We've been asked to bid for a regional health authority that is automating its central supply stores. They want a low driverless carrier that drives under a storage rack, lifts it and takes it to the packers. The framework would be about 200 machines a year. Price counts for a good part of the score, so aim for the middle of the market. The rest is scored on written acceptance tests, so every number here will be checked on a delivered machine.

The racks and floors stay as they are. A full rack weighs 1,500 kg, centred, with its centre of gravity up to 1 m above the floor. Racks are 1,450 mm square outside with 1,350 mm clear between the legs both ways, and their undersides stand 295 to 310 mm up. The feet must clear the floor by at least 20 mm, with the lift done in 4 seconds. The carrier has to turn on the spot under a rack while the rack keeps its heading, because the packers need the same face every time. A quarter turn may take 5 seconds. There are printed codes on the floor grid and under each rack. The floor is dry concrete with ramps up to 1 in 20. We need 1 m/s laden, reached within 2.5 seconds, and 1.3 m/s empty. It should last an 8-hour shift and charge itself. People walk in the same aisles, so ISO 3691-4 applies. Two people must be able to roll a dead one away, and it must stay under 270 kg for the service lift.

We're a sheet-metal and machining shop that builds warehouse machinery. There's no money for hardened production moulds at this number, and assembly is a few fitters with hand tools.

The designer's answer:

**1. What the rack and the floor ask**

- Lift: 1,500 kg is 14.7 kN. With about 65 kg of lifting frame and turntable it is 15.4 kN.
- Traction: I take 1,715 kg in all, 2% rolling resistance and 0.5 m/s². That is 336 + 858 = 1,194 N, or 57 Nm at each of two 190 mm wheels.
- Ramp: 1 in 20 at steady speed asks 841 + 336 = 1,177 N, nearly the same.
- Braking at 1 m/s² moves the resultant of a load 1 m up by 102 mm. The ramp adds 50 mm.

**2. Keeping the drive wheels on the floor at a ramp**

Two driven wheels in the middle and four casters, 415 mm before and behind them, let the carrier turn on the spot. A rigid chassis fails at the foot of the ramp: the drive wheels would hang 415 × 0.05 / 2 = 10 mm in the air. Sprung drive wheels would need about 3 kN of spring force at a friction of 0.4, but the empty carrier weighs only about 2.1 kN and would lift off its casters.

So the chassis is hinged 80 mm behind the axle. The main frame has the drive wheels and front casters; the sub-frame has the rear casters. With the rear casters' wheels turned inward, the ramp asks atan(19.75 / 315) = 3.6° of the 4° range each way. A spring of about 350 N loads the drive wheels when the carrier is empty.

**3. Carrying the load without locking the hinge**

The lift sits in a welded carrier, pivoted on the main frame 250 mm before the axle and standing on two swing links on the sub-frame 300 mm behind it. By levers, about 40% of a centred load reaches the drive wheels and 15% each caster. To set off on the level, the drive wheels then need a friction of 1,194 / 5,900 = 0.2. Braking at 1 m/s² down the ramp takes (1,715 + 841 − 336) / 5,900 = 0.38, which dry concrete should give. The load stays steady while its resultant is within about 250 mm of the axle; braking on the ramp uses 152.

**4. Lifting 60 mm inside 275 mm of height**

Four self-locking screws at about 35% efficiency would need 15.4 kN × 0.06 m / 3.2 s / 0.35 = 825 W, and a belt to keep them in step. I use one crank instead. Its 40 mm throw pulls a rod on an 80 mm arm, which swings two rockers through 60°. Their 60 mm arms raise four links by 2 × 60 × sin 30° = 60 mm. Four posts in bushes keep the lifting frame upright.

- Torque at mid-stroke: 15.4 kN × 30 mm = 460 Nm, about 480 with friction. The 750 W servo and 320:1 reducer give 2.4 × 320 × 0.75 = 576 Nm; the reducer is rated for 650.
- Rod force: 15.4 × 60 / 80 = 11.6 kN.
- Half a turn at 9.4 rpm takes 3.2 s.
- Dead centres end the stroke, so the load puts no torque on the motor there and an overrun breaks nothing.

**5. Turning below a rack that keeps its heading**

If rack and carrier turned together, the rack would sweep 1,450 × √2 = 2,050 mm and show the packers another face. A turntable avoids both. It is a four-point ball slewing ring with 220 outer teeth, a 22-tooth pinion, a 30:1 right-angle reducer and a 400 W servo: 1.27 × 30 × 10 × 0.85 = 324 Nm. While the carrier turns, the rack's own inertia helps it keep its heading, so the drive only has to overcome the bearing's friction. At 3,000 rpm it turns 60° a second: a quarter turn takes 1.5 s plus starting and stopping. The spare torque can also turn the rack itself, at about 526 kg m², a quarter in about 3.2 s. Nothing on the plate is wired, so there is no slip ring.

The body ends are arcs. The farthest points, the front corner's bumper and the main switch's knob, are within 596 mm of the turning axis.

**6. Wheel drives as bench-built modules**

Each has a 1 kW servo, a 20:1 planetary wheel reducer and a hub with a rubber tyre on a 15 mm steel plate. Rated torque is 3.2 × 20 × 0.95 = 61 Nm against 57, with 180 Nm peak for starts on the ramp. At 3,000 rpm the carrier runs 1.49 m/s. The reducer's bearings take 8 kN; a wheel's share of the rack is about 3 kN. Four M10 screws and two dowels hold each module.

**7. Seeing, stopping and being rescued**

Two cameras on the turning axis read the floor codes and, through a window in the plate's well, the rack codes. A laser scanner stands in a slot across the nose. Pressure-sensitive edges run round both ends, and there is a stop button at each end. A safety controller cuts torque, brake supply and both contactors. If the battery is dead, a rescue pack on the rear socket lets the release button free the wheel brakes.

**8. Energy and cables**

A shift that is 30% laden, 30% empty and 40% waiting draws about 195 W on average if rolling resistance averages 1.3%: 8 h × 195 W = 1,560 Wh of the 1,920 Wh in a 48 V, 40 Ah lithium iron phosphate pack. At the 2% that sizes the motors, it draws about 246 W, or 1,970 Wh a shift, 50 more than the pack holds. So once the pack is down to a third, the controller uses the waits for a top-up at the charger: ten minutes in all at 30 A put back 240 Wh. Whether the shift test allows it is a question to the buyer; if it doesn't, the pack must grow. Two copper contacts at the rear charge it. Cables cross the hinge in slack bows between combs. Only the turntable motor's two leads follow the lift.

**9. Making 200 a year without hard moulds**

- Main frame and sub-frame: sand-cast A356, milled on the seats. Aluminium keeps the mass down, and the caster pockets, ears and posts come in one piece. They need 1° of draft and 4 mm of stock.
- Covers: 3 mm ABS, vacuum-formed in hollow tools and routed.
- Skirts, fascia, lenses: laser-cut plastic sheet, bent hot.
- Carrier, rockers, lifting frame: laser-cut, sawn and turned S355, welded, then bored or reamed so that weld distortion drops out.
- Pins and posts: 42CrMo4, turned, hardened and ground, in lined bushes.
- Top plate: 20 mm aluminium, routed.
- Trims, button panels, combs: PA12 powder printing.
- Bought: motors, reducers, slewing ring, casters, battery, drivers, controllers, sensors.

**10. Order of assembly**

1. Bolt the casters into the frames, pin the frames together and fit the spring.
2. Bolt on the drive modules, whose plates keep the hinge pins in.
3. Fit the cameras while the middle is open.
4. Lower in the lift, built on the bench, and pin it.
5. Add slewing ring, pinion, electronics, battery and cables.
6. Fit skirts, covers and button panels, then the top plate.

**11. Check against the brief**

- 1,500 kg: to be load-tested. On a flat floor each caster carries about 225 kg of it; missed on a twisted one, where hard braking can pass a caster's rating.
- Rack height: met. 275 mm lowered leaves 20 mm under the lowest rack.
- Feet 20 mm clear: 25 mm for the tallest rack on a level floor, with the plate at 335 mm, less what tyres and frames give, which must be measured under a full rack; missed at the foot of a ramp.
- Lift time: met, 3.2 s plus a few tenths at most for starting and stopping, against 4 s.
- Turning between the legs: met, a 1,192 mm circle in 1,350.
- Quarter turn: 1.5 s plus starting and stopping; to be tested.
- Speed: met, 1.49 m/s available for the 1.3 empty; 1 m/s laden in 2 s, where 2.5 are allowed.
- Ramps: the hinge uses 3.6° of its 4°; starting and braking laden to be tested.
- 8-hour shift: 81% of the pack at 1.3% rolling resistance, slightly more than the pack at 2%; to be tested.
- Charging itself and reading the codes: to be tested.
- Mass: estimated at 215 to 235 kg; to be weighed.
- Rolling a dead one away: to be tested.
- ISO 3691-4: to be tested and certified.
- Assembly with hand tools: enough for the bolting; the pressed pins, bushes and dowels also need a press, and the lift a hoist.
- Price: not costed; parts and hours at 200 a year have to be added up before the bid.

Trade-offs, and misses that stay open until they are mended:

- The slot's back wall limits the scanner to about 190° forward. Reversing relies on the rear edge and must be slow. A rack reaches 725 − 563 = 162 mm past that edge, so the safety controller bars reversing unless the lift is down; the carrier can turn and go nose first. It must read the lift's two end switches itself, on tracks and cores that only pass through the interface board; as modelled, that board still reads them. The lower must be on and the upper off, so one failed switch can't free a carrier with its rack fully up. Part-way the upper is off too, and a lower one that has failed on would free it; so the vehicle controller also bars reversing until the lift motor's encoder shows the lift down. Empty, it may only back up to the charger, at a creep that the edge is tested to stop.
- No axle swings sideways. On a twisted floor one caster can carry its pair's 450 kg, within its 600 kg. Hard braking raises that for a moment to well over 600 kg, most of all down a ramp. That is over the rating and needs testing. The casters must be rated for it: braking down the ramp, with the front wheels trailing inward and the load pushing at the carrier's pivot, puts about 53% of the rack, 800 kg, on the front pair, plus its share of the carrier. They may need larger pockets; whether any are made as low as the present 103 mm must still be checked, as the battery tray lies just above.
- At the foot of a ramp the tallest racks' feet clear the floor by only about 9 mm. The arms that raise the links must grow from 60 to 76 mm, with longer links and posts, for 16 mm more lift; that leaves a few millimetres for tyres and frames to give. The crank then needs 480 × 76 / 60 = 608 Nm at mid-stroke, for under a second more than the motor's lasting 576 and close to the reducer's 650, so it must be tried with a full rack. Two things have to be worked out first: the rod then pulls 15.4 × 76 / 80 = 14.6 kN, and unless their upper pins move, the 124 mm links lean 76 − 56 = 20 mm at mid-stroke and push the posts sideways with 15.4 × 20 / 124 = 2.5 kN.
- The top plate must come off before the covers.

Open points, none of them in the model below yet:

- Before release: stronger casters, longer rocker arms, end switches wired through to the safety controller.

design.py (build123d, millimetres) builds the pieces and their assembly, and ends with product, the parts list, where each made piece names the folder of its shop programs. Part 1 of 4:

FILE: design.py
"""Low under-ride lifting robot for racks of 1,500 kg. The scanner end is -x; the origin is on the floor under the drive axle."""
import math
from functools import cache

from build123d import *


SIDES = (-1, 1)  # near, far
CORNERS = [(a, b) for a in SIDES for b in SIDES]
ON = (Align.CENTER, Align.CENTER, Align.MIN)
UNDER = (Align.CENTER, Align.CENTER, Align.MAX)
PITCH = {3: 0.5, 4: 0.7, 5: 0.8, 6: 1, 8: 1.25, 10: 1.5, 12: 1}
CLEAR = {3: 3.4, 4: 4.5, 5: 5.5, 6: 6.6, 8: 9, 10: 11}
SUNK = {3: 6.72, 5: 11.2, 6: 13.44}  # ISO 10642 heads
PLAY = 0.04  # taken off pins and posts
TIGHT = 0.03  # press fit
DOWEL_TIGHT, RING_DOWEL_TIGHT = 0.02, 0.01  # m6 dowels in P7 holes in the castings, and in H7 holes in the slewing ring
LEAD = 0.5  # lead-in chamfer
EDGE_BREAK = 0.4  # on cut edges that a hand meets
BOND = 0.1  # bond line

# Covers
NOSE, TAIL, BODY_R, BODY_Y, CORNER = 576, 556, 630, 396, 50  # ends from the axle, radius of their arcs, half width and corner radius, at the hem
ARC_X = {-1: BODY_R - NOSE, 1: TAIL - BODY_R}  # centres of the front and rear arcs
HEM_Z, CHIN_Z, DECK_Z = 62, 41, 244
WALL, DRAFT, DECK_EDGE = 3, 1, 8
SPLIT = 7  # half the gap over the axle, which the chassis hinge closes
DECK_FALL, DECK_FALL_L = 4, 120  # the deck falls toward the split, where it rises under the lowered plate over a crest
DISC_D, DISC_W, DISC_OUT, HEM_MILL = 40, 6, 10, 20  # slot and windows end in the round of a disc cutter that runs 10 outside the wall
SLOT_Z0, SLOT_Z1, SLOT_END0, SLOT_END1 = 154, 218, 363, 350  # the ends are the disc's middle
STEP_Z = (SLOT_Z0 + SLOT_Z1) / 2
BROW_X, BROW_R = 498, 1500
VISOR_FRONT, VISOR_ROOT, VISOR_BLEND = 88, 158, 30  # half widths
FIELD_DEPTH, FLANK_X, FLANK_LEAN = 10, 553, 7.5  # sunk field of the fascia, and the plane of its two flanks at the hem
VISOR_R = BODY_R - FIELD_DEPTH - 0.5
RECESS, RECESS_EDGE, LIP_R, OPENING_R = 5, 11, 363, 353
RECESS_FOOT = 5  # the radius over which the sheet is drawn in the hollow tool
ARCH_R = 104
CHEEK = 25  # direction of the button panels and lights
REAR_CHEEK, REAR_DROP = 28, 10  # direction of the rear panel, and how much lower it stands
WINDOW = 84, 140, 32, 18.6, 21  # bottom, top, and degrees of the square end and of the slanted end below and above
BAND_WINDOW = SLOT_Z0, SLOT_Z1, -37.7, 37.7, 37.7  # its length
REAR_WINDOW = *(z - REAR_DROP for z in WINDOW[:2]), *(a + REAR_CHEEK - CHEEK for a in WINDOW[2:])
CHARGE_WINDOW, CHARGE_Z = (73, 111, -3.2, 3.2, 3.2), 92
CHIN_EDGE = (15.2, 16.8)  # degrees of the hem mill's middle at chin and hem
PILLARS, PILLAR_Z, PILLAR_AF, PILLAR_THREAD = [(165, 352), (365, 278)], 72, 14, (6, 15)

# Dark panels and lights; corners are (degrees from the middle, height)
PANEL_T, FASCIA_T = 3, 2
FASCIA = [(-10.5, 42), (10.5, 42), (15.6, SLOT_Z0), (-15.6, SLOT_Z0)]
FASCIA_SCREW, FASCIA_SCREW_Z = 10, 56
LENS = [(14.7, CHIN_Z), (35.5, CHIN_Z), (35.5, HEM_Z - 0.5), (15.9, HEM_Z - 0.5)]
SLOT_BACK, SLOT_SIDE, SLOT_CORNER, SLOT_TAIL = 436, 386, 35, 322
BAND_TAIL, BAND_LAP = 370, 8
SKIRT_Z = 22
SKIRT_SCREW_X, SKIRT_SCREW_Z = (200, 350), 48  # above the bumper
PEG_D, PEG_L, PEG_Y, PEG_Z, PEG_OUT = 4, 10, 100, 33, 2.4  # carry the skirt's arc
BUMPER_T, BUMPER_H, BUMPER_END = 6.5, 17, 246
LEAD_HOLE, LEAD_X, LEAD_Z = 8, 262, 34  # for the bumper's lead and its plug
TRIM_R0, TRIM_R1, TRIM_T, TRIM_LAND = 103, 137, 9, 1.5

# Button panels; places are (distance from the cheek's middle toward the side, height)
PANEL = [(-83, 85), (90, 85), (90, 139), (-57, 139), (-83, 89)]
PANEL_FLOOR, PANEL_FACE = 4, 14  # from the back: a stop's head stands 10 proud of the rim, and still 6 when it has latched
PANEL_SCREW_Z, PANEL_BOSS = 93, 14
BUTTON_Z, BUTTON_HOLE, BARREL_L, STOP_HEAD, STOP_TRAVEL = 112, 22.3, 40, 30, 4
RESET_AT, STOP_AT = -24, 25
START_AT, KEY_AT = (-33, 6), 42

# Top plate and well
STROKE, RAISED = 60, 15
PLATE_L, PLATE_W, PLATE_T, PLATE_END_R, PLATE_CORNER, PLATE_EDGE = 860, 760, 20, 950, 80, 3
PLATE_Z = 275 - PLATE_T + RAISED
WELL_R, WELL_DEPTH, WELL_T, WELL_FLANGE_R, WELL_EYE = 185, 52, 2.5, 243, 120
WELL_SEAT, WELL_SCREW_R, PANE_D, PANE_T = 6, 236, 140, 3  # seat and pane
PLATE_SCREW_R, PLATE_SCREWS = 260, 10
PLATE_BORE, PLATE_BORE_L = 15, 10  # counterbores
SERVICE_HOLE, SERVICE_AT = 24, (-333, 22)
SERVICE_DEPTH = 15  # blind, so that no finger reaches the gears
PLATE_DOWEL, PLATE_DOWEL_L, PLATE_DOWEL_UP, PLATE_DOWEL_HOLE, PLATE_DOWEL_AT = 8, 20, 8, 12, 18
DOWEL_SLIP = 1  # the second dowel of a pair stands in a slot, with this much room each way along the line between them
POCKET_DEPTH, POCKET_R, POCKET_BORDER, POCKET_RIB, POCKET_CORNER = 10, 345, 24, 24, 11  # the underside is plain over the guards

# Drive wheels
WHEEL_R, WHEEL_W, WHEEL_Y = 95, 60, 400  # WHEEL_Y: outer face
HUB_D, HUB_WEB, HUB_SET, DRUM_D, CAP_D, CAP_PROUD = 156, 20, 2, 146, 114, 5
WHEEL_SCREW_R, WHEEL_SCREWS, WHEEL_BORE = 67, 8, 11
SEAT_Y, DRIVE_T, DRIVE_SPIGOT, DRIVE_SCREW_R = 315, 15, 105, 61
DRIVE_BOLT_X, DRIVE_BOLT_Z, DRIVE_DOWEL, DRIVE_DOWEL_Z = 108, (48, 118), 8, 90
WHEEL_RATIO, LIFT_RATIO, TURN_RATIO = 20, 320, 30
# Servo motors: flange, pilot, bolt circle, screw, shaft, and the lengths of stator, brake and encoder
DRIVE_SERVO, LIFT_SERVO, TURN_SERVO = (80, 70, 90, 6, 19, 110, 38, 27), (80, 70, 90, 6, 19, 95, 38, 27), (60, 50, 70, 5, 14, 90, 34, 24)
GLAND_BOX = (36, 16, 30)
KEY_PROUD, HUB_SCREW_Z, HUB_WINDOW, HUB_SCREWS = 2, 19.5, 9, {19: (5, 6), 14: (4, 4)}  # a set screw in each reducer's hollow input bears on the motor's key: size and length for each shaft

# Frames
FLOOR_T, RIM_T, RIM_Z, LOW_RIM_Z, RIM_END, LOW_RIM_AT = 7, 9, 58, 39, 146, 36.5
STOCK, CAST_DRAFT, CAST_FILLET, SEAT_CORNER = 4, 1, 3, 10.5  # the stock is what is left on a milled face where the draft takes most
RAIL_Y, RAIL_Z, CROSS_X, CROSS_Z = (286, 300), 70, (339, 350), 88
AXLE_RIBS, AXLE_RIB_Z, AXLE_SEAT_Y = [(-58, -47), (42, 53)], 83, 110  # milled under the cameras and the carrier's spine
CASTER_X, CASTER_Y, CASTER_H, CASTER_BOLT, CASTER_R, CASTER_TRAIL = 415, 145, 103, (28, 52), 37.5, 20
CASTER_TREAD, CASTER_GAP, CASTER_ROOM, CASTER_WALL, CASTER_SEAT_R, TRAY_Z = 38, 13, 75, 7.5, 69, 118
HINGE_X, HINGE_Z, HINGE_D, HINGE_BUSH = 80, 60, 25, 28
HINGE_RANGE = -4, 4  # into a dip, over a crest; the foot and the top of a 3 degree ramp each ask 3.75
STOP_PIN_Z, STOP_HOLE, STOP_HOLE_X = 110, 33, HINGE_X - 0.5  # in a dip a second pin in each fork meets the side of a wide hole in the lug; over a crest it stays 1 clear
FORK_Y, FORK_IN, FORK_ROOT, FORK_TIP, FORK_TOP, BOSS_Z = (260, 290), 240, 48, 104, 130, 132
LUG_X, LUG_Y, LUG_TOP, LUG_CORNER, LUG_ARM_Z = (58, 114), (261.7, 288.3), 135, 12, 66
PIVOT_X, PIVOT_Z, EAR_Y, EAR_R, EAR_SEAT = -250, 146, (280, 304), 28, 39
SWING_X, SWING_Z, SWING_L = 300, 85, 50
SPRING_X, TONGUE_W, TONGUE_Z, BRIDGE_Y, BRIDGE_Z, BRIDGE_T = 215, 38, 48, 42, 110, 8
SPRING_D, SPRING_WIRE, SPRING_COILS, SPRING_FREE = 32, 4, 7, 83  # shot-peened; 17 N/mm, 356 N on a level floor
SLEEVE_D, SLEEVE_L, SLEEVE_BORE, BRIDGE_HOLE = 20, 40, 10.5, 23
BAY_Y, BAY_Z, BAY_X = 345, 38, (192, 332)
EYE_D, CAMERA_FOOT = 70, 28
FIXTURE_HOLES = [(215, 150), (300, 345)]
TRAY_SCREW = 55
LAMP_R, LAMP_Z, LAMP_SCREW, LAMP_BOARD = BODY_R - 27, 51, 56, (196, 18, 1.6)
CHARGE_X, CHARGE_SCREW = TAIL - 25, 48

# Lift
ROCKER_X, ROCKER_Z, ROCKER_D, ROCKER_BORE, ROCKER_HALF, ROCKER_SEAT = (-256, 144), 100, 45, 21, 241.5, 20
DRIVE_TUBE_D, ARM_SEAT, DRIVE_SEATS, SEAT_PLAY = 51, (40, 17), ((48, 20), (45, 20)), 0.1  # a seat is its diameter and its flat's distance from the axis
ARM_L, ARM_HUB_R, DRIVE_ARM_L, DRIVE_ARM_LEAD, DRIVE_HUB_R, FORK_T, EYE_R = 60, 29, 80, 10, 34, 8, 19
LINK_T, LINK_L, LINK_X, LINK_Y, ROD_Y = 15, 116, 200, 220, 118
PIN_D, BUSH_D, PIN_HEAD, PIN_HEAD_T, PIN_TAIL = 20, 23, 26, 2, 4
SHIM_T, WASHER_T, END_PLAY = 1.2, 3, 2  # the play takes up two plates that are each 1 too thick
PIN_GRIP, FORK_GAP, LANE = 2 * LINK_T + WASHER_T + END_PLAY, LINK_T + END_PLAY, LINK_T + WASHER_T + END_PLAY / 2
CLIP_GROOVE, CLIP_W, CLIP_T = 19, 1.3, 1.2  # DIN 471 20 x 1.2
LINK_PIN_L = PIN_GRIP + CLIP_W + PIN_TAIL
STUB_FLANGE, STUB_T, STUB_SCREW_R, JOURNAL_L, PIVOT_L = 48, 5, 18, 34, 42
PIVOT_BOSS, PIVOT_BOSS_L, PIVOT_SPIGOT, FACING = 38, 19, 32, 3  # the bosses are welded in 3 too long, then faced to 556 over both, within 0.1
CRANK_X, CRANK_Z, CRANK_THROW, CRANK_D, CRANK_T, CRANK_SCREW_R, CRANK_PILOT, ROD_L = -150, 120, 40, 120, 20, 45, 40, 286  # it turns all round, and its dead centres end the stroke
CRANK_SCREW_AT, CRANK_PILOT_L, CRANK_SINK = (60, 120, 180, 240, 300), 4, PIN_HEAD_T + 0.2
SIDE_Y, TUBE_X, TUBE_Z, TUBE, TUBE_WALL, VENT = 244, (-297, 293), 54, (60, 40), 5, 5
SPINE_Y, SPINE_T, SPINE_BORE, SPINE_R, SPINE_SCREW_R, LIFT_SPIGOT_L = 70, 25, 126, 82, 72, 15
GUSSET_L, GUSSET_W, GUSSET_SNIPE = 50, 60, 8
POST_X, POST_Y, POST_D, POST_PLAY, POST_BUSH, POST_BORE, COLLAR_D, POST_SINK = (-88, 72), 220, 25, 0.1, 28, 10.5, 34, 2
COLLAR_PLAY = 0.2  # the posts find their place in the bushes before their screws are tightened
STOP_D, STOP_T, OVERRUN = 32, 4, 2  # collars and discs stay clear of the guide blocks at both dead centres
GUIDE_Z, GUIDE_H, GUIDE_L, GUIDE_W = 150, 45, 40, 45
FRAME_T, FRAME_R, FRAME_BORE_R, FRAME_EAR_R, LUG_DROP, LUG_W = 15, 288, 205, 40, 26.5, 46
RING_SEAT, RING_PLAY = 2.5, 0.1  # the seat is milled after welding, and its wall centres the bearing
FRAME_Z = 212.5 + RAISED
SENSOR_D, SENSOR_L, SENSOR_GAP = 12, 36, 2
HOME_AT, HOME_TAB, FLAG_D, FLAG_L, FLAG_HOLE, FLAG_THREAD = (202, 0), 22, 16, 13, 18, (5, 8.5)  # the home switch has a steel flag 2 above it, and else only the aluminium plate at 15
LEAD_CLAMP_AT, LEAD_CLAMP, LEAD_SCREW, LEAD_EAR, LEAD_SQUEEZE = (244.5, 135), (52, 16, 22), 19.5, 28, 0.5  # holds the turntable motor's leads under the lift frame
LEAD_LANES = [(7.5, 9), (-7.5, 6)]  # motor and encoder: place in the clamp, and diameter
SWITCH_PLATE_T, SWITCH_PLATE_R, SWITCH_HOLE, SPACER, SPACER_AT = 4, 12, 12.5, (12, 6.4, 50), (225, 315)

# Turntable
MODULE, RING_TEETH, PINION_TEETH, BACKLASH = 2.5, 220, 22, 0.15
RING_BORE_R, RACE_R, RING_H, RING_STEP, RING_SCREW_R, RING_SCREWS = 215, 245, 25, 5, 230, 12
PINION_X = MODULE * (RING_TEETH + PINION_TEETH) / 2
PINION_W, PINION_L, PINION_HUB, PINION_BORE, PINION_SEAT, KEY_W, KEY_L, KEY_SINK = 20, 32, 40, 20, 4.5, 6, 28, 3.5
TURN_BOX, TURN_DROP, TURN_NECK, TURN_PILOT_L, TURN_SINK = 62, 70, 58, 3, 6
GUARD_HALF, GUARD_LEG, GUARD_H, GUARD_R, GUARD_GAP = 34, 22, 25, 282, 7.2  # the ring round the gear is open for twice 7.2 degrees

# Electrics
SHEET, BEND_R, STANDOFF_D = 2, 2, 4.2
SCANNER_X, SCANNER_D, SCANNER_SCREW = -480, 84, 28
FRONT_TRAY_X, FRONT_TRAY_Y, TRAY_NOSE, TRAY_LIP = (-434, -343), 245, (-525, 46), 18
CONTROLLER_AT, CONTROLLER, CONTROLLER_SCREWS = (-380, -127), (54, 200, 84), (16, 108)
SAFETY_AT, SAFETY, SAFETY_SCREWS = (-380, 56), (56, 100, 50), (16, 57)
SAFETY_ROWS = {14: ("contactors", "near driver", "far driver", "rear stop", "rear bumper"), -14: ("front stop", "reset", "front bumper", "supply", "scanner")}  # sockets on top
SAFETY_TOP = {name: (x, 19 * (k - 2)) for x, row in SAFETY_ROWS.items() for k, name in enumerate(row)}
SAFETY_FRONT, M12_PLUG = (36, 10), 44  # the release button's socket lies beside the scanner and under the slot's floor, with room for a straight plug
BOARD_AT, BOARD, BOARD_SCREW, BOARD_PROP, STANDOFF_H = (-384, 183), (116, 66, 1.6), (53, 28), 18, 8
BOARD_CORNER, BOARD_HOLE = 2, 3.2
BATTERY_X, STRAP_X, STRAP_W, STRAP_FOOT, STRAP_BOSS, BATTERY_PLAY = 424, 398, 30, 23, 22, 1
# The battery's case holds 11.1 litres, 173 Wh a litre: a wing reaches out behind each pillar, a keel hangs between the casters, and the rear corners follow the stop panel
BATTERY_ENDS, BATTERY_W, BATTERY_BACK, BATTERY_H = (-71, 89), 700, 344, 108
WING_X, WING_Y, KEEL_X, KEEL = -46, 260, 6, (132, 112, 90)
BATTERY_SOCKETS, BATTERY_SOCKET_L = {"main": (-326, 82, 36, 40), "auxiliary": (330, 40, 24, 24), "bus": (318, 84, 18, 18)}, 4  # y, z, width and height, on the wings' front faces
CHARGE_SOCKET = -22, -298  # under the near wing
ISOLATOR_Z, ISOLATOR_CUP, ISOLATOR_KEY, ISOLATOR_HOLE = STEP_Z, (62, 52, 30), (42, 9, 20), 50  # its cup ends behind a hole in the rear band
ISOLATOR_STEM, BAYONET, KEY_PLAY = 16, (22, 3), 0.1
PAD, PAD_SQUEEZED = (136, 40, 6), 4
CAMERA, CAMERA_Z, CAMERA_SCREW, CAMERA_WEB_Y, CAMERA_EYE = (56, 56, 40), (112, 158), 18, -28, 44
BOARD_HOLES = [(a * BOARD_SCREW[0], b * BOARD_SCREW[1]) for a, b in CORNERS] + [(s * BOARD_PROP, 0) for s in SIDES]
LAMP_HOLES = [(s * LAMP_SCREW, 0) for s in SIDES]
SOCKET_ROW, SOCKET_PITCH = 27, 14
BOARD_ROWS = {1: ("controller", "safety", "near lamp", "start", "far lamp", "main switch"),
              -1: ("near driver", "lift up", "lift down", "battery", "supply", "far driver")}
BOARD_SOCKETS = {name: (SOCKET_PITCH * (k - (len(row) - 1) / 2), side * SOCKET_ROW) for side, row in BOARD_ROWS.items() for k, name in enumerate(row)}
CHARGE_BLOCK, CONTACT, CONTACT_Y, CONTACT_SINK = (24, 116, 58), (40, 30, 6), 26, 2
CONTACT_SLEEVE, CONTACT_BORE, CONTACT_FLANGE, CONTACT_PLAY = 11.8, 12, (16, 2), 0.4  # the sleeve is longer than the thickest block, so only metal is clamped
NUT_H, LOCK_WASHER, TERMINAL_T, TERMINAL_L, TERMINAL_BARREL = 5.2, (11.8, 6.1, 1.6), 1, 21, 6
COMB_T, COMB_Z, COMB_COLLAR, COMB_EAR = 6, (174, 234), 22.4, 16
EDGE_LANE, EDGE_LANES = 336, {-1: [(182, 9), (193, 6), (204, 8), (214, 8)], 1: [(182, 9), (193, 6), (204, 9), (215, 6)]}  # cables along each side: y, then z and diameter
TOP_LANE, TOP_LANES = 227, [(295, 4), (302, 3), (310, 4), (319, 7)]  # z, then y and diameter

BATTERY_Z = TRAY_Z + SHEET + PAD_SQUEEZED
STRAP_SCREW_Y = BATTERY_W / 2 + STRAP_FOOT - 8
RECESS_Z = DECK_Z - RECESS
FRAME_TOP = FRAME_Z + FRAME_T
RING_Z = FRAME_TOP - RING_SEAT
CASTERS = [(e * CASTER_X, s * CASTER_Y) for e in SIDES for s in SIDES]


def polar(r, angle, about=(0, 0)):
    return about[0] + r * math.cos(math.radians(angle)), about[1] + r * math.sin(math.radians(angle))


def heading(a, b):
    return math.degrees(math.atan2(b[1] - a[1], b[0] - a[0]))


def knee(a, near, b, far, way):
    """The pin that lies near from a and far from b, left (1) or right (-1) of the line between them."""
    span = math.dist(a, b)
    return polar(near, heading(a, b) + way * math.degrees(math.acos((near**2 + span**2 - far**2) / (2 * near * span))), a)


def swung(point, angle, about):
    return polar(math.dist(about, point), heading(about, point) + angle, about)


def circle_of(r, count, first=0):
    return [polar(r, first + 360 * k / count) for k in range(count)]


def arc_centre(angle):
    """The centre of the end arc that lies in this direction."""
    return ARC_X[1 if abs(angle) < 90 else -1], 0


def on_arc(r, angle):
    return polar(r, angle, arc_centre(angle))


def lean(z):
    return (z - HEM_Z) * math.tan(math.radians(DRAFT))


# The linkage as it stands, in x and z
ROCKERS, CRANK, PIVOT, SWING_TOP = [(x, ROCKER_Z) for x in ROCKER_X], (CRANK_X, CRANK_Z), (PIVOT_X, PIVOT_Z), (SWING_X, SWING_Z + SWING_L)
LINK_TOPS = [(e * LINK_X, FRAME_Z - LUG_DROP) for e in SIDES]
LINK_FEET = [knee(o, ARM_L, top, LINK_L, -1) for o, top in zip(ROCKERS, LINK_TOPS)]
ROCK = heading(ROCKERS[0], LINK_FEET[0])
TIE_PINS = [polar(ARM_L, ROCK + 90, o) for o in ROCKERS]
ROD_END = polar(DRIVE_ARM_L, ROCK + 90 + DRIVE_ARM_LEAD, ROCKERS[1])
CRANK_PIN = knee(CRANK, CRANK_THROW, ROD_END, ROD_L, 1)
CRANK_ANGLE = heading(CRANK, CRANK_PIN)
DEAD_CENTRES = [heading(CRANK, knee(CRANK, ROD_L + way * CRANK_THROW, ROCKERS[1], DRIVE_ARM_L, 1)) + 90 - 90 * way for way in (1, -1)]  # down, up
END_SENSORS = [polar(CRANK_THROW, a, CRANK) for a in DEAD_CENTRES]  # they see the crank pin's end over the last millimetre of lift
# Over a crest the carrier dips by this angle, until its sides stand on the milled tops of the hinge's forks
CREST_TOP = knee(PIVOT, math.dist(PIVOT, SWING_TOP), swung((SWING_X, SWING_Z), -HINGE_RANGE[1], (HINGE_X, HINGE_Z)), SWING_L, 1)
CREST_DIP = heading(PIVOT, SWING_TOP) - heading(PIVOT, CREST_TOP)
PIN_SEAT = PIN_D - PLAY - TIGHT
ARM_Y = LINK_Y - LANE  # a rocker arm has its lift link outside and its tie rod inside
TIE_Y = ARM_Y - LANE
CRANK_Y = ROD_Y - LINK_T / 2 - SHIM_T - CRANK_T
LIFT_MOTOR_Y = 0
COLLAR_L = FRAME_Z - RAISED + POST_SINK - OVERRUN - GUIDE_Z - GUIDE_H
POST_L = COLLAR_L + GUIDE_H + STROKE + 2 * OVERRUN


def outward(side, x, y, z):
    """A place on the near or far side, with its z pointing out and its y up."""
    return Pos(x, side * y, z) * Rot(0, 0, 90 + 90 * side) * Rot(90, 0, 0)


def inward(side, x, y, z):
    return outward(-side, x, -y, z)


def upright(at, y, angle=0):
    """A place in an upright plane along the robot, turned by angle as seen from the near side."""
    return Pos(at[0], y, at[1]) * Rot(90, 0, 0) * Rot(0, 0, angle)


def radial(angle, r, z, tilt=0):
    """A place on an end arc, with its z pointing out and its y up."""
    return Pos(*on_arc(r, angle), z) * Rot(0, 0, angle) * Rot(0, -tilt, 0) * Location(Plane.YZ)


def endwise(end, x, y, z):
    """A place at the front or rear, with its z pointing out along the robot and its y up."""
    return Pos(x, y, z) * Rot(0, 0, 90 - 90 * end) * Location(Plane.YZ)


def on_wall(angle, inset, z):
    return radial(angle, BODY_R - inset - lean(z), z, DRAFT)


def tapped(d, depth):
    """Cuts a blind thread, with the tap drill's hole three pitches further, at the current places."""
    Cylinder(d / 2, depth, align=UNDER, mode=Mode.SUBTRACT)
    Cylinder(round(d - PITCH[d], 1) / 2, depth + 3 * PITCH[d], align=UNDER, mode=Mode.SUBTRACT)


def rims(part, *radii):
    """The round edges of these radii."""
    return [e for e in part.edges().filter_by(GeomType.CIRCLE) if e.is_closed and any(abs(e.radius - r) < 1e-3 for r in radii)]


def outline(points, radius=0, plane=Plane.XY):
    with BuildSketch(plane) as shape:
        turn = sum(a[0] * b[1] - a[1] * b[0] for a, b in zip(points, [*points[1:], points[0]]))
        Polygon(*(points if turn > 0 else points[::-1]), align=None)
        if radius:
            fillet(shape.vertices(), radius)
    return shape.sketch


def round_face(d):
    with BuildSketch() as shape:
        Circle(d / 2)
    return shape.sketch


def dowel_slot(d, pair):
    """For the second of two dowels: it holds the angle, and leaves their distance free."""
    with BuildSketch() as shape:
        with Locations(pair[1]):
            SlotCenterToCenter(2 * DOWEL_SLIP, d + PLAY, rotation=heading(*pair))
    return shape.sketch


def turned(points):
    """Adds the body of revolution of (radius, height) points."""
    revolve(outline(points, plane=Plane.XZ), Axis.Z)


# ---------------------------------------------------------------- skin


@cache
def plan(inset=0):
    with BuildSketch() as shape:
        Rectangle(3 * BODY_R, 2 * (BODY_Y - inset))
        for x in ARC_X.values():
            with Locations((x, 0)):
                Circle(BODY_R - inset, mode=Mode.INTERSECT)
        fillet([v for v in shape.vertices() if abs(v.Y) > 1], CORNER - inset)
    return shape.sketch


@cache
def brow_plan(inset=0):
    """The front cover above the slot: set back, with the visor in the middle."""
    root, tip = BROW_X - VISOR_ROOT**2 / (2 * BROW_R), ARC_X[-1] - VISOR_R
    with BuildSketch() as shape:
        with Locations((BROW_R - BROW_X, 0)):
            Circle(BROW_R)
        with BuildSketch():
            add(outline([(-root + 2, -VISOR_ROOT), (-root + 2, VISOR_ROOT), (tip, VISOR_FRONT), (tip, -VISOR_FRONT)]))
            with Locations((ARC_X[-1], 0)):
                Circle(VISOR_R, mode=Mode.INTERSECT)
        with BuildSketch(mode=Mode.INTERSECT):
            add(plan())
            Rectangle(BODY_R, 2 * BODY_Y, align=(Align.MAX, Align.CENTER))
        fillet([v for v in shape.vertices() if v.X < 0 and 1 < abs(v.Y) < 2 * VISOR_FRONT], VISOR_BLEND)
        fillet([v for v in shape.vertices() if v.X < -SLOT_END0 and abs(v.Y) > BODY_Y - 1], CORNER)
        offset(amount=-inset)
        split(bisect_by=Plane.XZ)
        mirror(about=Plane.XZ)
    return shape.sketch


@cache
def plate_plan(grow=0):
    with BuildSketch() as shape:
        Rectangle(2 * PLATE_L, PLATE_W + 2 * grow)
        for e in SIDES:
            with Locations((e * (PLATE_END_R - PLATE_L / 2), 0)):
                Circle(PLATE_END_R + grow, mode=Mode.INTERSECT)
        fillet([v for v in shape.vertices() if abs(v.Y) > 1], PLATE_CORNER + grow)
    return shape.sketch


def drafted(shape, inset, z0, z1):
    with BuildPart() as body:
        extrude(Pos(0, 0, z0) * shape(inset + lean(z0)), z1 - z0, dir=(0, 0, 1), taper=DRAFT)
    return body.part


@cache
def hood(front, wall):
    """The cover's outer body (wall 0), or the room inside it."""
    low, step, top, shift = CHIN_Z - 15, STEP_Z, DECK_Z - wall, wall * math.tan(math.radians(22.5))
    with BuildPart() as body:
        add(drafted(brow_plan if front else plan, wall, step if front else low, top))
        split(bisect_by=Plane((0, 0, top - DECK_FALL), z_dir=(DECK_FALL if front else -DECK_FALL, 0, DECK_FALL_L)), keep=Keep.BOTTOM)
        level, falling = body.faces().filter_by(lambda f: f.normal_at().Z > 0.9)
        fillet([e for e in level.edges() + falling.edges() if (e in level.edges()) != (e in falling.edges())], DECK_EDGE - wall)
        with BuildPart(mode=Mode.INTERSECT) as deck:
            Box(3 * BODY_R, 3 * BODY_R, top, align=ON)
            with BuildPart(mode=Mode.SUBTRACT) as recess:
                extrude(Pos(0, 0, top - RECESS) * plate_plan(shift + 1), 2 * RECESS)
                chamfer(recess.edges().group_by(Axis.Z)[0], RECESS + 1)
            with Locations((0, 0, top)):
                Cone(LIP_R - shift + RECESS + 1, LIP_R - shift, RECESS + 1, align=UNDER)
            lip, field = deck.faces().filter_by(Plane.XY).group_by(Axis.Z)[-1].sort_by(lambda f: len(f.edges()))
            fillet(lip.edges() + field.inner_wires()[0].edges(), RECESS_EDGE - wall)
            fillet(deck.faces().filter_by(Plane.XY).group_by(Axis.Z)[1].edges(), RECESS_FOOT + wall)
        if front:
            with BuildPart():
                add(drafted(plan, wall, low, step))
                split(bisect_by=Plane(radial(180, ARC_X[-1] + FLANK_X - wall, HEM_Z, FLANK_LEAN)), keep=Keep.BOTTOM)
                with BuildPart():
                    with Locations((ARC_X[-1], 0, low)):
                        Cone(*(BODY_R - FIELD_DEPTH - wall - lean(z) for z in (low, step)), step - low, align=ON)
                    Box(3 * BODY_R, BODY_Y, 3 * DECK_Z, align=(Align.MAX, Align.CENTER, Align.CENTER), mode=Mode.INTERSECT)
    return body.part


def pillar_places(end):
    return [(end * x, s * y) for x, y in PILLARS for s in SIDES]


def swept(d, *centres):
    """Cuts what a cutter's rim sweeps from one (x, y, z) to the next."""
    loft([Pos(*at) * round_face(d) for at in centres], ruled=True, mode=Mode.SUBTRACT)


def disc_end(narrow, wide):
    land = [(*wide[:2], wide[2] + math.copysign(DISC_W, narrow[2] - wide[2]))]
    swept(DISC_D, narrow, *(land if narrow[:2] != wide[:2] else []), wide)


def sector(a, b, z):
    return outline([arc_centre(a), *(polar(2 * BODY_R, v, arc_centre(a)) for v in (a, (a + b) / 2, b))], plane=Plane.XY.offset(z))


def disc_radius(z0, z1):
    return BODY_R - lean((z0 + z1) / 2) + DISC_OUT


def windows(end):
    return [(*WINDOW[:2], *(180 - s * a for a in WINDOW[2:])) for s in SIDES] if end < 0 else [BAND_WINDOW, CHARGE_WINDOW, REAR_WINDOW]


def slot_ends(side):
    y = side * (BODY_Y - lean(STEP_Z) + DISC_OUT)
    return (-SLOT_END0, y, SLOT_Z0), (-SLOT_END1, y, SLOT_Z1)


def chin_edge(side):
    return [(*on_arc(BODY_R - WALL / 2, 180 - side * a), z) for a, z in zip(CHIN_EDGE, (CHIN_Z, HEM_Z))]


def cover(end):
    with BuildPart() as shell:
        add(hood(end < 0, 0))
        add(hood(end < 0, WALL), mode=Mode.SUBTRACT)
        split(bisect_by=Plane((end * SPLIT, 0, 0), z_dir=(end, 0, 0)))
        split(bisect_by=Plane.XY.offset(CHIN_Z if end < 0 else HEM_Z))
        with BuildSketch(Plane.XZ):
            with Locations((0, WHEEL_R)):
                Circle(ARCH_R)
            Rectangle(2 * ARCH_R, WHEEL_R, align=(Align.CENTER, Align.MIN))
        extrude(amount=BODY_R, both=True, mode=Mode.SUBTRACT)
        for z0, z1, square, low, high in windows(end):
            at = lambda angle, z: (*on_arc(disc_radius(z0, z1), angle), z)
            loft([sector(square, low, z0), sector(square, high, z1)], ruled=True, mode=Mode.SUBTRACT)
            disc_end(at(square, z1), at(square, z0))
            disc_end(at(high, z1), at(low, z0))
        with Locations((0, 0, DECK_Z)):
            Cylinder(OPENING_R, 4 * RECESS, mode=Mode.SUBTRACT)
        with Locations(*[(x, y, RECESS_Z) for x, y in pillar_places(end)]):
            Cylinder(CLEAR[6] / 2, 4 * WALL, mode=Mode.SUBTRACT)
    return shell.part


def fascia_holes():
    return [on_wall(180 + s * FASCIA_SCREW, FIELD_DEPTH, FASCIA_SCREW_Z) for s in SIDES]


def make_front_cover():
    with BuildPart() as shell:
        add(cover(-1))
        slot = [(-SLOT_END0, SLOT_Z0), (-SLOT_END1, SLOT_Z1), (-2 * BODY_R, SLOT_Z1), (-2 * BODY_R, SLOT_Z0)]
        extrude(outline(slot, plane=Plane.XZ), BODY_R, both=True, mode=Mode.SUBTRACT)
        for s in SIDES:
            disc_end(*slot_ends(s))
            swept(HEM_MILL, *chin_edge(s))
            loft([sector(180 - s * a, 180 - s * 100, z) for a, z in zip(CHIN_EDGE, (CHIN_Z, HEM_Z))], ruled=True, mode=Mode.SUBTRACT)
        with Locations(*fascia_holes()):
            Cylinder(CLEAR[4] / 2, 4 * WALL, mode=Mode.SUBTRACT)
    return shell.part


def make_rear_cover():
    return cover(1)


def curved_panel(radius, thickness, corners, holes=(), hole=0):
    """A piece of a cylinder's wall, with its outside through the origin and its axis along y; corners and holes are (degrees, y)."""
    with BuildPart() as panel:
        loft([outline([(r * math.tan(math.radians(a)), y) for a, y in corners], plane=Plane.XY.offset(r - radius)) for r in (0.9 * radius, radius + 1)], ruled=True)
        with Locations(Pos(0, 0, -radius) * Rot(90, 0, 0) * Rot(0, 0, -90)):
            Cylinder(radius, radius, mode=Mode.INTERSECT)
            Cylinder(radius - thickness, radius, mode=Mode.SUBTRACT)
        for a, y in holes:
            with Locations(on_panel(radius, a, y)):
                Cylinder(hole / 2, 4 * thickness, mode=Mode.SUBTRACT)
    return panel.part


def on_panel(radius, angle, y=0):
    return Pos(0, y, -radius) * Rot(0, angle, 0) * Pos(0, 0, radius)


FASCIA_Z = (FASCIA[0][1] + SLOT_Z0) / 2
FASCIA_R = BODY_R - FIELD_DEPTH + FASCIA_T + BOND - lean(FASCIA_Z)


def fascia_form():
    return FASCIA_R, FASCIA_T, [(a, z - FASCIA_Z) for a, z in FASCIA], [(s * FASCIA_SCREW, FASCIA_SCREW_Z - FASCIA_Z) for s in SIDES], CLEAR[4]


def lens_form(side):
    return BODY_R, PANEL_T, [(side * (CHEEK - a), z - CHIN_Z) for a, z in LENS]


def make_fascia():
    return curved_panel(*fascia_form())


def button_panel(side, buttons):
    """Fills a cheek window; its rim is flush with the wall, and its back is z = 0."""
    edge, deep = outline([(-side * u, z - BUTTON_Z) for u, z in PANEL], 2), BODY_R - LAMP_R
    screws = [(u * LAMP_SCREW, PANEL_SCREW_Z - BUTTON_Z) for u in SIDES]
    with BuildPart() as panel:
        extrude(edge, deep, dir=(0, 0, 1))
        with Locations(Pos(0, HEM_Z - BUTTON_Z, -LAMP_R) * Rot(-90, 0, 0)):
            Cone(BODY_R, BODY_R - lean(DECK_Z), DECK_Z - HEM_Z, align=ON, mode=Mode.INTERSECT)
        inside = offset(edge, -PANEL_T, mode=Mode.PRIVATE)
        extrude(Pos(0, 0, PANEL_FACE) * inside, deep, dir=(0, 0, 1), mode=Mode.SUBTRACT)
        extrude(inside, PANEL_FACE - PANEL_FLOOR, dir=(0, 0, 1), mode=Mode.SUBTRACT)
        with Locations(*screws):
            Cylinder(PANEL_BOSS / 2, PANEL_FACE, align=ON)
            with Locations((0, 0, PANEL_FLOOR)):
                Cylinder(PANEL_BOSS / 2 - PANEL_T + 0.5, deep, align=ON, mode=Mode.SUBTRACT)
            Hole(CLEAR[4] / 2)
        with Locations(*[(-side * u, 0) for u in buttons]):
            Hole(BUTTON_HOLE / 2)
    return panel.part


def make_stop_panel():
    return button_panel(-1, (RESET_AT, STOP_AT))


def make_start_panel():
    return button_panel(1, (*START_AT, KEY_AT))


def make_near_lens():
    return curved_panel(*lens_form(-1))


def make_far_lens():
    return curved_panel(*lens_form(1))


def slot_plan(inset):
    with BuildSketch() as shape:
        RectangleRounded(2 * (SLOT_BACK - inset), 2 * (SLOT_SIDE - inset), SLOT_CORNER - inset)
    return shape.sketch


def band(outer, inner, start):
    """What lies between two outlines, from start toward the nearer end."""
    with BuildSketch() as shape:
        add(outer)
        add(inner, mode=Mode.SUBTRACT)
        with Locations((start + math.copysign(BODY_R / 2, start), 0)):
            Rectangle(BODY_R, 2 * BODY_R, mode=Mode.INTERSECT)
    return shape.sketch


SLOT_WALL_H = RECESS_Z - WALL - BOND - SLOT_Z0 - PANEL_T


def make_slot_wall():
    with BuildPart() as wall:
        extrude(band(slot_plan(0), slot_plan(PANEL_T), -SLOT_TAIL), SLOT_WALL_H, dir=(0, 0, 1))
    return wall.part


def make_slot_floor():
    edge = lean(SLOT_Z0) + 1
    with BuildPart() as floor:
        with BuildSketch():
            add(band(plan(edge), slot_plan(PANEL_T), -SLOT_END1))
            with BuildSketch(mode=Mode.SUBTRACT):
                with Locations((-FLANK_X + (SLOT_Z0 - HEM_Z) * math.tan(math.radians(FLANK_LEAN)), 0)):
                    Rectangle(CORNER, 2 * BODY_Y, align=(Align.MAX, Align.CENTER))
                with Locations((ARC_X[-1], 0)):
                    Circle(FASCIA_R - 1, mode=Mode.SUBTRACT)
            with Locations((SCANNER_X, 0)):
                Circle(SCANNER_D / 2 + 2, mode=Mode.SUBTRACT)
        extrude(amount=PANEL_T)
    return floor.part


BAND_INSET, BAND_Z0, BAND_Z1 = WALL + BOND, SLOT_Z0 - BAND_LAP, SLOT_Z1 + BAND_LAP


def isolator_hole():
    return endwise(1, TAIL - WALL, 0, ISOLATOR_Z)


def make_rear_band():
    with BuildPart() as strip:
        add(drafted(plan, BAND_INSET, BAND_Z0, BAND_Z1))
        add(drafted(plan, BAND_INSET + PANEL_T, BAND_Z0, BAND_Z1), mode=Mode.SUBTRACT)
        split(bisect_by=Plane.YZ.offset(BAND_TAIL))
        with Locations(isolator_hole()):
            Hole(ISOLATOR_HOLE / 2, 3 * PANEL_T)
    return strip.part


SKIRT_TOP, SKIRT_NOTCH = HEM_Z - 0.5, LENS[1][0] + 0.05


def skirt_screws(end, inset=0):
    return [outward(s, end * x, BODY_Y - inset, SKIRT_SCREW_Z) for x in SKIRT_SCREW_X for s in SIDES]


def pegs(end, inset=0):
    return [endwise(end, ARC_X[end] + end * math.sqrt((BODY_R - inset) ** 2 - PEG_Y**2), s * PEG_Y, PEG_Z) for s in SIDES]


def lead_place(end, inset=0):
    return outward(1, end * LEAD_X, BODY_Y - inset, LEAD_Z)


def skirt(end):
    with BuildPart() as strip:
        extrude(Pos(0, 0, SKIRT_Z) * band(plan(), plan(PANEL_T), end * SPLIT), SKIRT_TOP - SKIRT_Z, dir=(0, 0, 1))
        with Locations(upright((0, WHEEL_R), 0)):
            Cylinder(TRIM_R0 + 1, 2 * BODY_R, mode=Mode.SUBTRACT)
        with Locations(*skirt_screws(end)):
            CounterSinkHole(CLEAR[3] / 2, SUNK[3] / 2, 2 * PANEL_T, 90)
        with Locations(lead_place(end)):
            Hole(LEAD_HOLE / 2, 2 * PANEL_T)
        with Locations(*pegs(end)):
            Hole(CLEAR[PEG_D] / 2, 2 * PANEL_T)
    return strip.part


def make_front_skirt():
    with BuildPart() as strip:
        add(skirt(-1))
        extrude(sector(180 - SKIRT_NOTCH, 180 + SKIRT_NOTCH, CHIN_Z - BOND), HEM_Z, mode=Mode.SUBTRACT)
    return strip.part


def make_rear_skirt():
    return skirt(1)


def bumper(end):
    with BuildPart() as edge:
        extrude(band(plan(-BUMPER_T), plan(-BOND), end * (BUMPER_END + 5)), BUMPER_H, dir=(0, 0, 1))
        fillet([e for e in edge.edges() if e.length > 20 and abs(e.tangent_at(0.5).Z) < 0.1 and e.distance_to(Pos(0, 0, e.center().Z) * plan().faces()[0]) > 3], BUMPER_T - 1.5)
        with BuildPart() as caps:
            with Locations(*[(end * (BUMPER_END + 17), s * (BODY_Y + BOND + 4.4), BUMPER_H / 2) for s in SIDES]):
                Box(34, 8.8, BUMPER_H + 2)
            fillet([e for e in caps.edges() if abs(e.center().Y) > BODY_Y + 8], 4)
    return edge.part


def trim(hand):
    """Half a wheel arch, about the axle."""
    section = [(TRIM_R0, 0), (TRIM_R1, 0), (TRIM_R1, TRIM_LAND), (TRIM_R0 + 4, TRIM_T), (TRIM_R0, TRIM_T)]
    with BuildPart() as arch:
        face = outline([(hand * r, z) for r, z in section], plane=Plane.XZ)
        revolve(face, Axis((0, 0, 0), (0, 0, hand)), 90)
        extrude(face, WHEEL_R - SKIRT_Z, dir=(0, -1, 0))
        split(bisect_by=Plane((hand * SPLIT, 0, 0), z_dir=(hand, 0, 0)))
    return arch.part


def make_left_arch_trim():
    return trim(-1)


def make_right_arch_trim():
    return trim(1)


def plate_pockets():
    with BuildSketch() as shape:
        add(plate_plan(-POCKET_BORDER))
        Circle(POCKET_R, mode=Mode.SUBTRACT)
        Rectangle(PLATE_L, 3 * POCKET_RIB, mode=Mode.SUBTRACT)
        Rectangle(9 * POCKET_RIB, PLATE_L, mode=Mode.SUBTRACT)
        for s in SIDES:
            Rectangle(2 * PLATE_L, POCKET_RIB, rotation=s * heading((0, 0), (PLATE_L, PLATE_W)), mode=Mode.SUBTRACT)
        pockets = [offset(offset(face, -POCKET_CORNER, mode=Mode.PRIVATE), POCKET_CORNER, mode=Mode.PRIVATE) for face in shape.faces()]
        add(pockets, mode=Mode.REPLACE)
    return shape.sketch


def plate_dowels():
    return circle_of(PLATE_SCREW_R, 2, PLATE_DOWEL_AT)


FLAG_PLACE = Pos(*HOME_AT, WELL_SEAT) * Rot(180, 0, 0)  # under the plate


def make_top_plate():
    with BuildPart() as plate:
        with BuildSketch():
            add(plate_plan())
            Circle(WELL_R, mode=Mode.SUBTRACT)
        extrude(amount=PLATE_T)
        fillet(plate.edges().group_by(Axis.Z)[-1], PLATE_EDGE)
        Cylinder(WELL_FLANGE_R + 1, WELL_SEAT, align=ON, mode=Mode.SUBTRACT)
        extrude(plate_pockets(), POCKET_DEPTH, dir=(0, 0, 1), mode=Mode.SUBTRACT)
        chamfer(plate.edges().group_by(Axis.Z)[0], EDGE_BREAK)
        with Locations((0, 0, PLATE_T)):
            with PolarLocations(PLATE_SCREW_R, PLATE_SCREWS):
                CounterBoreHole(CLEAR[8] / 2, PLATE_BORE / 2, PLATE_BORE_L)
            with PolarLocations(WELL_SCREW_R, 4):
                Hole(2.5)  # M5
            with Locations(SERVICE_AT):
                Hole(SERVICE_HOLE / 2, SERVICE_DEPTH)
        chamfer(ShapeList(rims(plate, PLATE_BORE / 2, SERVICE_HOLE / 2)).group_by(Axis.Z)[-1], EDGE_BREAK)
        with Locations(plate_dowels()[0]):
            Cylinder(PLATE_DOWEL / 2, PLATE_DOWEL_HOLE, align=ON, mode=Mode.SUBTRACT)
        extrude(dowel_slot(PLATE_DOWEL, plate_dowels()), PLATE_DOWEL_HOLE, mode=Mode.SUBTRACT)
        with Locations(FLAG_PLACE):
            tapped(*FLAG_THREAD)
    return plate.part


def make_home_flag():
    with BuildPart() as flag:
        Cylinder(FLAG_D / 2, FLAG_L, align=ON)
        with Locations((0, 0, FLAG_L)):
            CounterSinkHole(CLEAR[5] / 2, SUNK[5] / 2, counter_sink_angle=90)
    return flag.part


def well_form(wall, reach):
    """The plug over which the well is drawn, with wall added to it; the flange's top is z = 0."""
    slope, depth = math.tan(math.radians(3)), WELL_DEPTH + wall
    with BuildPart() as plug:
        turned([(0, 10), (reach, 10), (reach, -wall), (WELL_R + wall - wall * slope, -wall), (WELL_R + wall - depth * slope, -depth), (0, -depth)])
        fillet(rims(plug, WELL_R + wall - depth * slope), 8 + wall)
        fillet(rims(plug, WELL_R + wall - wall * slope), 4 - wall)
    return plug.part


def make_well_liner():
    with BuildPart() as liner:
        add(well_form(WELL_T, WELL_FLANGE_R))
        add(well_form(0, WELL_FLANGE_R + 10), mode=Mode.SUBTRACT)
        Hole(WELL_EYE / 2)
        with PolarLocations(WELL_SCREW_R, 4):
            Hole(CLEAR[5] / 2)
        with Locations(HOME_AT):
            Hole(FLAG_HOLE / 2)
    return liner.part


def make_camera_window():
    with BuildPart() as pane:
        Cylinder(PANE_D / 2, PANE_T, align=ON)
    return pane.part


PILLAR_L = RECESS_Z - WALL - PILLAR_Z


def make_cover_pillar():
    with BuildPart() as pillar:
        with BuildSketch():
            RegularPolygon(PILLAR_AF / 2, 6, major_radius=False)
        extrude(amount=PILLAR_L)
        with Locations((0, 0, PILLAR_L), Rot(180, 0, 0)):
            tapped(*PILLAR_THREAD)
    return pillar.part


# ---------------------------------------------------------------- frames


def stocked(top):
    """How far the foot of an upstand of this height stands out from a milled side."""
    return STOCK + (top - SKIRT_Z) * math.tan(math.radians(CAST_DRAFT))


def stand(foot, top, blend):
    """Adds a drafted upstand to a casting; blend runs it into the floor with a fillet."""
    with BuildPart() as upstand:
        extrude(Pos(0, 0, SKIRT_Z) * foot, top - SKIRT_Z, taper=CAST_DRAFT)
        if blend:
            extrude(Pos(0, 0, SKIRT_Z) * offset(foot, CAST_FILLET + 0.5, mode=Mode.PRIVATE), FLOOR_T)
            fillet(upstand.faces().filter_by(Plane.XY).sort_by(Axis.Z)[1].inner_wires()[0].edges(), CAST_FILLET)
    add(upstand.part)


def rib(xs, ys, top, radius=3, blend=False):
    """Adds a rib or pad, on both sides of the middle."""
    for s in SIDES if ys[0] != -ys[1] else (1,):
        stand(outline([(x, s * y) for x, y in ((xs[0], ys[0]), (xs[1], ys[0]), (xs[1], ys[1]), (xs[0], ys[1]))], radius), top, blend)


def boss(places, d, top):
    for at in places:
        stand(Pos(*at) * round_face(d), top, True)


def caster_room():
    """The core of a caster pocket."""
    with BuildPart() as room:
        height = CASTER_H - STOCK - SKIRT_Z
        Cone(CASTER_ROOM, CASTER_ROOM - height * math.tan(math.radians(CAST_DRAFT)), height, align=ON)
        fillet(room.edges().group_by(Axis.Z)[-1], 4)
    return room.part


def ear_place(end):
    return PIVOT if end < 0 else (SWING_X, SWING_Z)


def panel_places(end):
    return [radial(180 - s * CHEEK, LAMP_R, BUTTON_Z) for s in SIDES] if end < 0 else [radial(REAR_CHEEK, LAMP_R, BUTTON_Z - REAR_DROP)]


def panel_screws(end):
    return [place * Pos(u * LAMP_SCREW, PANEL_SCREW_Z - BUTTON_Z, 0) for place in panel_places(end) for u in SIDES]


def laid_flat(place):
    """The point on the floor under a place on an end arc, with its y pointing in."""
    return Pos(0, 0, -place.position.Z) * place * Rot(-90, 0, 0)

def tub(end):
    """What the two castings share: floor, rim, caster pockets, pads, the carrier's ears and the panels' posts."""
    edge = PANEL_T - stocked(RIM_Z)
    with BuildPart() as casting:
        with BuildSketch(Plane.XY.offset(SKIRT_Z)):
            add(plan(edge))
            with Locations((end * (RIM_END + BODY_R / 2), 0)):
                Rectangle(BODY_R, 2 * BODY_R, mode=Mode.INTERSECT)
        extrude(amount=RIM_Z - SKIRT_Z, taper=CAST_DRAFT)
        with BuildPart(mode=Mode.SUBTRACT) as hollow:
            with BuildSketch(Plane((0, 0, RIM_Z), (1, 0, 0), (0, 0, -1))):
                add(plan(PANEL_T + RIM_T - 2))
                with Locations(*[(0, s * (RAIL_Y[1] - 5 + BODY_Y / 2)) for s in SIDES]):
                    Rectangle(2 * (RIM_END + RIM_T), BODY_Y, mode=Mode.SUBTRACT)
            extrude(amount=RIM_Z - SKIRT_Z - FLOOR_T, taper=CAST_DRAFT)
            fillet(hollow.edges().group_by(Axis.Z)[0], CAST_FILLET)
        if end < 0:
            notch = outline([(-BODY_Y, 0), *(on_arc(r, 180 + s * LOW_RIM_AT) for r, s in ((BODY_R - CORNER, 1), (2 * BODY_R, 1), (2 * BODY_R, -1), (BODY_R - CORNER, -1)))], plane=Plane.XY.offset(LOW_RIM_Z))
            extrude(notch, RIM_Z, taper=-CAST_DRAFT, mode=Mode.SUBTRACT)
        rib(sorted(end * x for x in CROSS_X), (-RAIL_Y[1], RAIL_Y[1]), CROSS_Z, blend=True)
        boss([c for c in CASTERS if c[0] * end > 0], 2 * (CASTER_ROOM + CASTER_WALL), TRAY_Z + STOCK)
        boss(pillar_places(end), 26, PILLAR_Z + STOCK)
        for x in BAY_X:
            rib((end * x - 10, end * x + 10), (BAY_Y - 24, BAY_Y + 24), BAY_Z + STOCK, 5, True)
        x, z = ear_place(end)
        top = z + EAR_R - 2
        rib((x - EAR_R - 2, x + EAR_R + 2), (EAR_Y[0] - stocked(top), EAR_Y[1] + stocked(top)), top)
        for place in panel_screws(end):
            top = place.position.Z + 5
            stand(laid_flat(place) * outline([(-9, -stocked(top)), (9, -stocked(top)), (9, 18), (-9, 18)], 3), top, False)
    return casting.part


def main_casting():
    inner, outer = FORK_Y[1] - stocked(BOSS_Z), SEAT_Y + stocked(BOSS_Z)
    with BuildPart() as casting:
        add(tub(-1))
        rib((-RIM_END - 5, AXLE_RIBS[1][1] - 2), (-SEAT_Y + 2, SEAT_Y - 2), SKIRT_Z + FLOOR_T)
        rib((-CROSS_X[1] + 1, AXLE_RIBS[0][1] - 1), RAIL_Y, RAIL_Z, blend=True)
        for xs in AXLE_RIBS:
            rib(xs, (-SEAT_Y + 6, SEAT_Y - 6), AXLE_RIB_Z + STOCK, blend=xs[0] < 0)
        rib((-DRIVE_BOLT_X - 18, -DRIVE_BOLT_X + 18), (FORK_Y[1], outer), BOSS_Z)
        rib((DRIVE_BOLT_X - 18, DRIVE_BOLT_X + 18), (inner, outer), BOSS_Z)
        rib((AXLE_RIBS[1][0] + 1, DRIVE_BOLT_X), (inner, outer), BOSS_Z)
        rib((AXLE_RIBS[1][0] + 1, FORK_TIP), (FORK_IN, FORK_Y[0] + stocked(FORK_TOP + STOCK)), FORK_TOP + STOCK)
        rib((AXLE_RIBS[1][0] + 2, SPRING_X + TONGUE_W / 2), (-TONGUE_W / 2, TONGUE_W / 2), TONGUE_Z + STOCK, 8)
    return casting.part


def sub_casting():
    arm = (LUG_Y[0] - stocked(LUG_TOP), LUG_Y[1] + stocked(LUG_TOP))
    with BuildPart() as casting:
        add(tub(1))
        rib((LUG_X[0] + 3, RIM_END + 5), (-FORK_IN + 8, FORK_IN - 8), SKIRT_Z + FLOOR_T)
        slot = outline([(0, -TONGUE_W / 2 - 4), (SPRING_X + TONGUE_W / 2 + 6, -TONGUE_W / 2 - 4), (SPRING_X + TONGUE_W / 2 + 6, TONGUE_W / 2 + 4), (0, TONGUE_W / 2 + 4)], 10, Plane.XY.offset(SKIRT_Z))
        extrude(slot, FLOOR_T + 1, taper=-CAST_DRAFT, mode=Mode.SUBTRACT)
        rib((RIM_END - 4, CROSS_X[1] - 1), (RAIL_Y[0] - 1, RAIL_Y[1] - 1), RAIL_Z)
        rib(LUG_X, arm, LUG_TOP, LUG_CORNER)
        rib((HINGE_X, RIM_END + 44), (LUG_Y[0] + 0.5, arm[1] - 0.5), LUG_ARM_Z)
        boss([(SPRING_X, s * BRIDGE_Y) for s in SIDES], 24, BRIDGE_Z + STOCK)
        boss(strap_screws(), STRAP_BOSS, BAY_Z + STOCK)
        rib((CHARGE_X - 10, CHARGE_X + 16), (CHARGE_SCREW - 10, CHARGE_SCREW + 10), HEM_Z + STOCK, 5)
    return casting.part


def lamp_screws():
    return [radial(180 - s * CHEEK, LAMP_R, LAMP_Z) * Pos(u * LAMP_SCREW, 0, 0) for s in SIDES for u in SIDES]


def seat(xs, ys, z):
    """Fields that are milled down to z, on both sides of the middle."""
    return [(outline([(x, s * y) for x, y in ((xs[0], ys[0]), (xs[1], ys[0]), (xs[1], ys[1]), (xs[0], ys[1]))], SEAT_CORNER), z) for s in (SIDES if ys[0] != -ys[1] else (1,))]


def frame_seats(end):
    through = SKIRT_Z - 0.5
    seats = seat((end * CASTER_X - 90, end * CASTER_X + 90), (CASTER_Y - 90, CASTER_Y + 90), TRAY_Z)
    for x, y in PILLARS:
        seats += seat((end * x - 15, end * x + 15), (y - 15, y + 15), PILLAR_Z)
    for x in BAY_X:
        seats += seat((end * x - 12, end * x + 12), (BAY_Y - 28, BAY_Y + 28), BAY_Z)
    x, z = ear_place(end)
    for ys in ((EAR_Y[0] - 24, EAR_Y[0]), (EAR_Y[1], EAR_Y[1] + 24)):
        seats += seat((x - EAR_SEAT, x + EAR_SEAT), ys, z - STUB_FLANGE / 2 - 2)
    for place in panel_screws(end):
        seats.append((laid_flat(place) * outline([(-19, -24), (19, -24), (19, 0), (-19, 0)], SEAT_CORNER), (LOW_RIM_Z if end < 0 else RIM_Z) + 1))
    if end < 0:
        seats += seat((-RIM_END + 4, RIM_END), (SEAT_Y, SEAT_Y + 24), through)
        seats += seat((FORK_ROOT, RIM_END), FORK_Y, through)
        seats += seat((FORK_ROOT - 24, FORK_ROOT + 24), FORK_Y, AXLE_RIB_Z + STOCK + 2)
        seats += seat((FORK_ROOT - 18, FORK_TIP + 10), (FORK_IN - 10, FORK_Y[0] + 14), FORK_TOP)
        for xs in AXLE_RIBS:
            seats += seat((xs[0] - 14, xs[1] + 14), (-AXLE_SEAT_Y, AXLE_SEAT_Y), AXLE_RIB_Z)
        seats.append((round_face(EYE_D), through))  # the floor camera looks through it
        seats += seat((SPRING_X - 24, SPRING_X + 34), (-32, 32), TONGUE_Z)
    else:
        seats += seat((HINGE_X - 40, RIM_END - 6), (LUG_Y[0] - 24, LUG_Y[0]), through)
        seats += seat((HINGE_X - 40, RIM_END - 6), (LUG_Y[1], LUG_Y[1] + 24), through)
        seats += seat((SPRING_X - 14, SPRING_X + 14), (BRIDGE_Y - 14, BRIDGE_Y + 14), BRIDGE_Z)
        seats += seat((STRAP_X - 14, STRAP_X + 14), (STRAP_SCREW_Y - 14, STRAP_SCREW_Y + 14), BAY_Z)
        seats += seat((CHARGE_X - 15, CHARGE_X + 21), (CHARGE_SCREW - 15, CHARGE_SCREW + 15), HEM_Z)
    return seats


def stub_screws(place):
    return [place * Pos(*at) for at in circle_of(STUB_SCREW_R, 3, 90)]


def bay_screws(end, side):
    return [(end * x, side * BAY_Y + w * 14) for x in BAY_X for w in SIDES]


def caster_screws(end):
    return [(x + a * CASTER_BOLT[0], y + b * CASTER_BOLT[1]) for x, y in CASTERS if x * end > 0 for a, b in CORNERS]


def tray_screws(end):
    return [(end * BATTERY_X, s * CASTER_Y + w * TRAY_SCREW) for s, w in CORNERS]


def strap_screws():
    return [(STRAP_X, s * STRAP_SCREW_Y) for s in SIDES]


def camera_feet():
    return [(sum(xs) / 2, s * (CAMERA_FOOT - 10)) for xs in AXLE_RIBS for s in SIDES]


def top_threads(end):
    """Threads from above: places, the face's height, size, and depth (0 goes through)."""
    threads = [(caster_screws(end), TRAY_Z, 8, 0), (tray_screws(end), TRAY_Z, 5, 0), (pillar_places(end), PILLAR_Z, *PILLAR_THREAD), ([at for s in SIDES for at in bay_screws(end, s)], BAY_Z, 5, 0)]
    if end < 0:
        return threads + [(camera_feet(), AXLE_RIB_Z, 4, 12), ([(SPRING_X, 0)], TONGUE_Z, 10, 0)]
    return threads + [([(SPRING_X, s * BRIDGE_Y) for s in SIDES], BRIDGE_Z, 8, 20), ([(CHARGE_X, s * CHARGE_SCREW) for s in SIDES], HEM_Z, 5, 14), (strap_screws(), BAY_Z, 5, 0)]


def hinge_pins():
    return [outward(s, HINGE_X, SEAT_Y, z) for z in (HINGE_Z, STOP_PIN_Z) for s in SIDES]
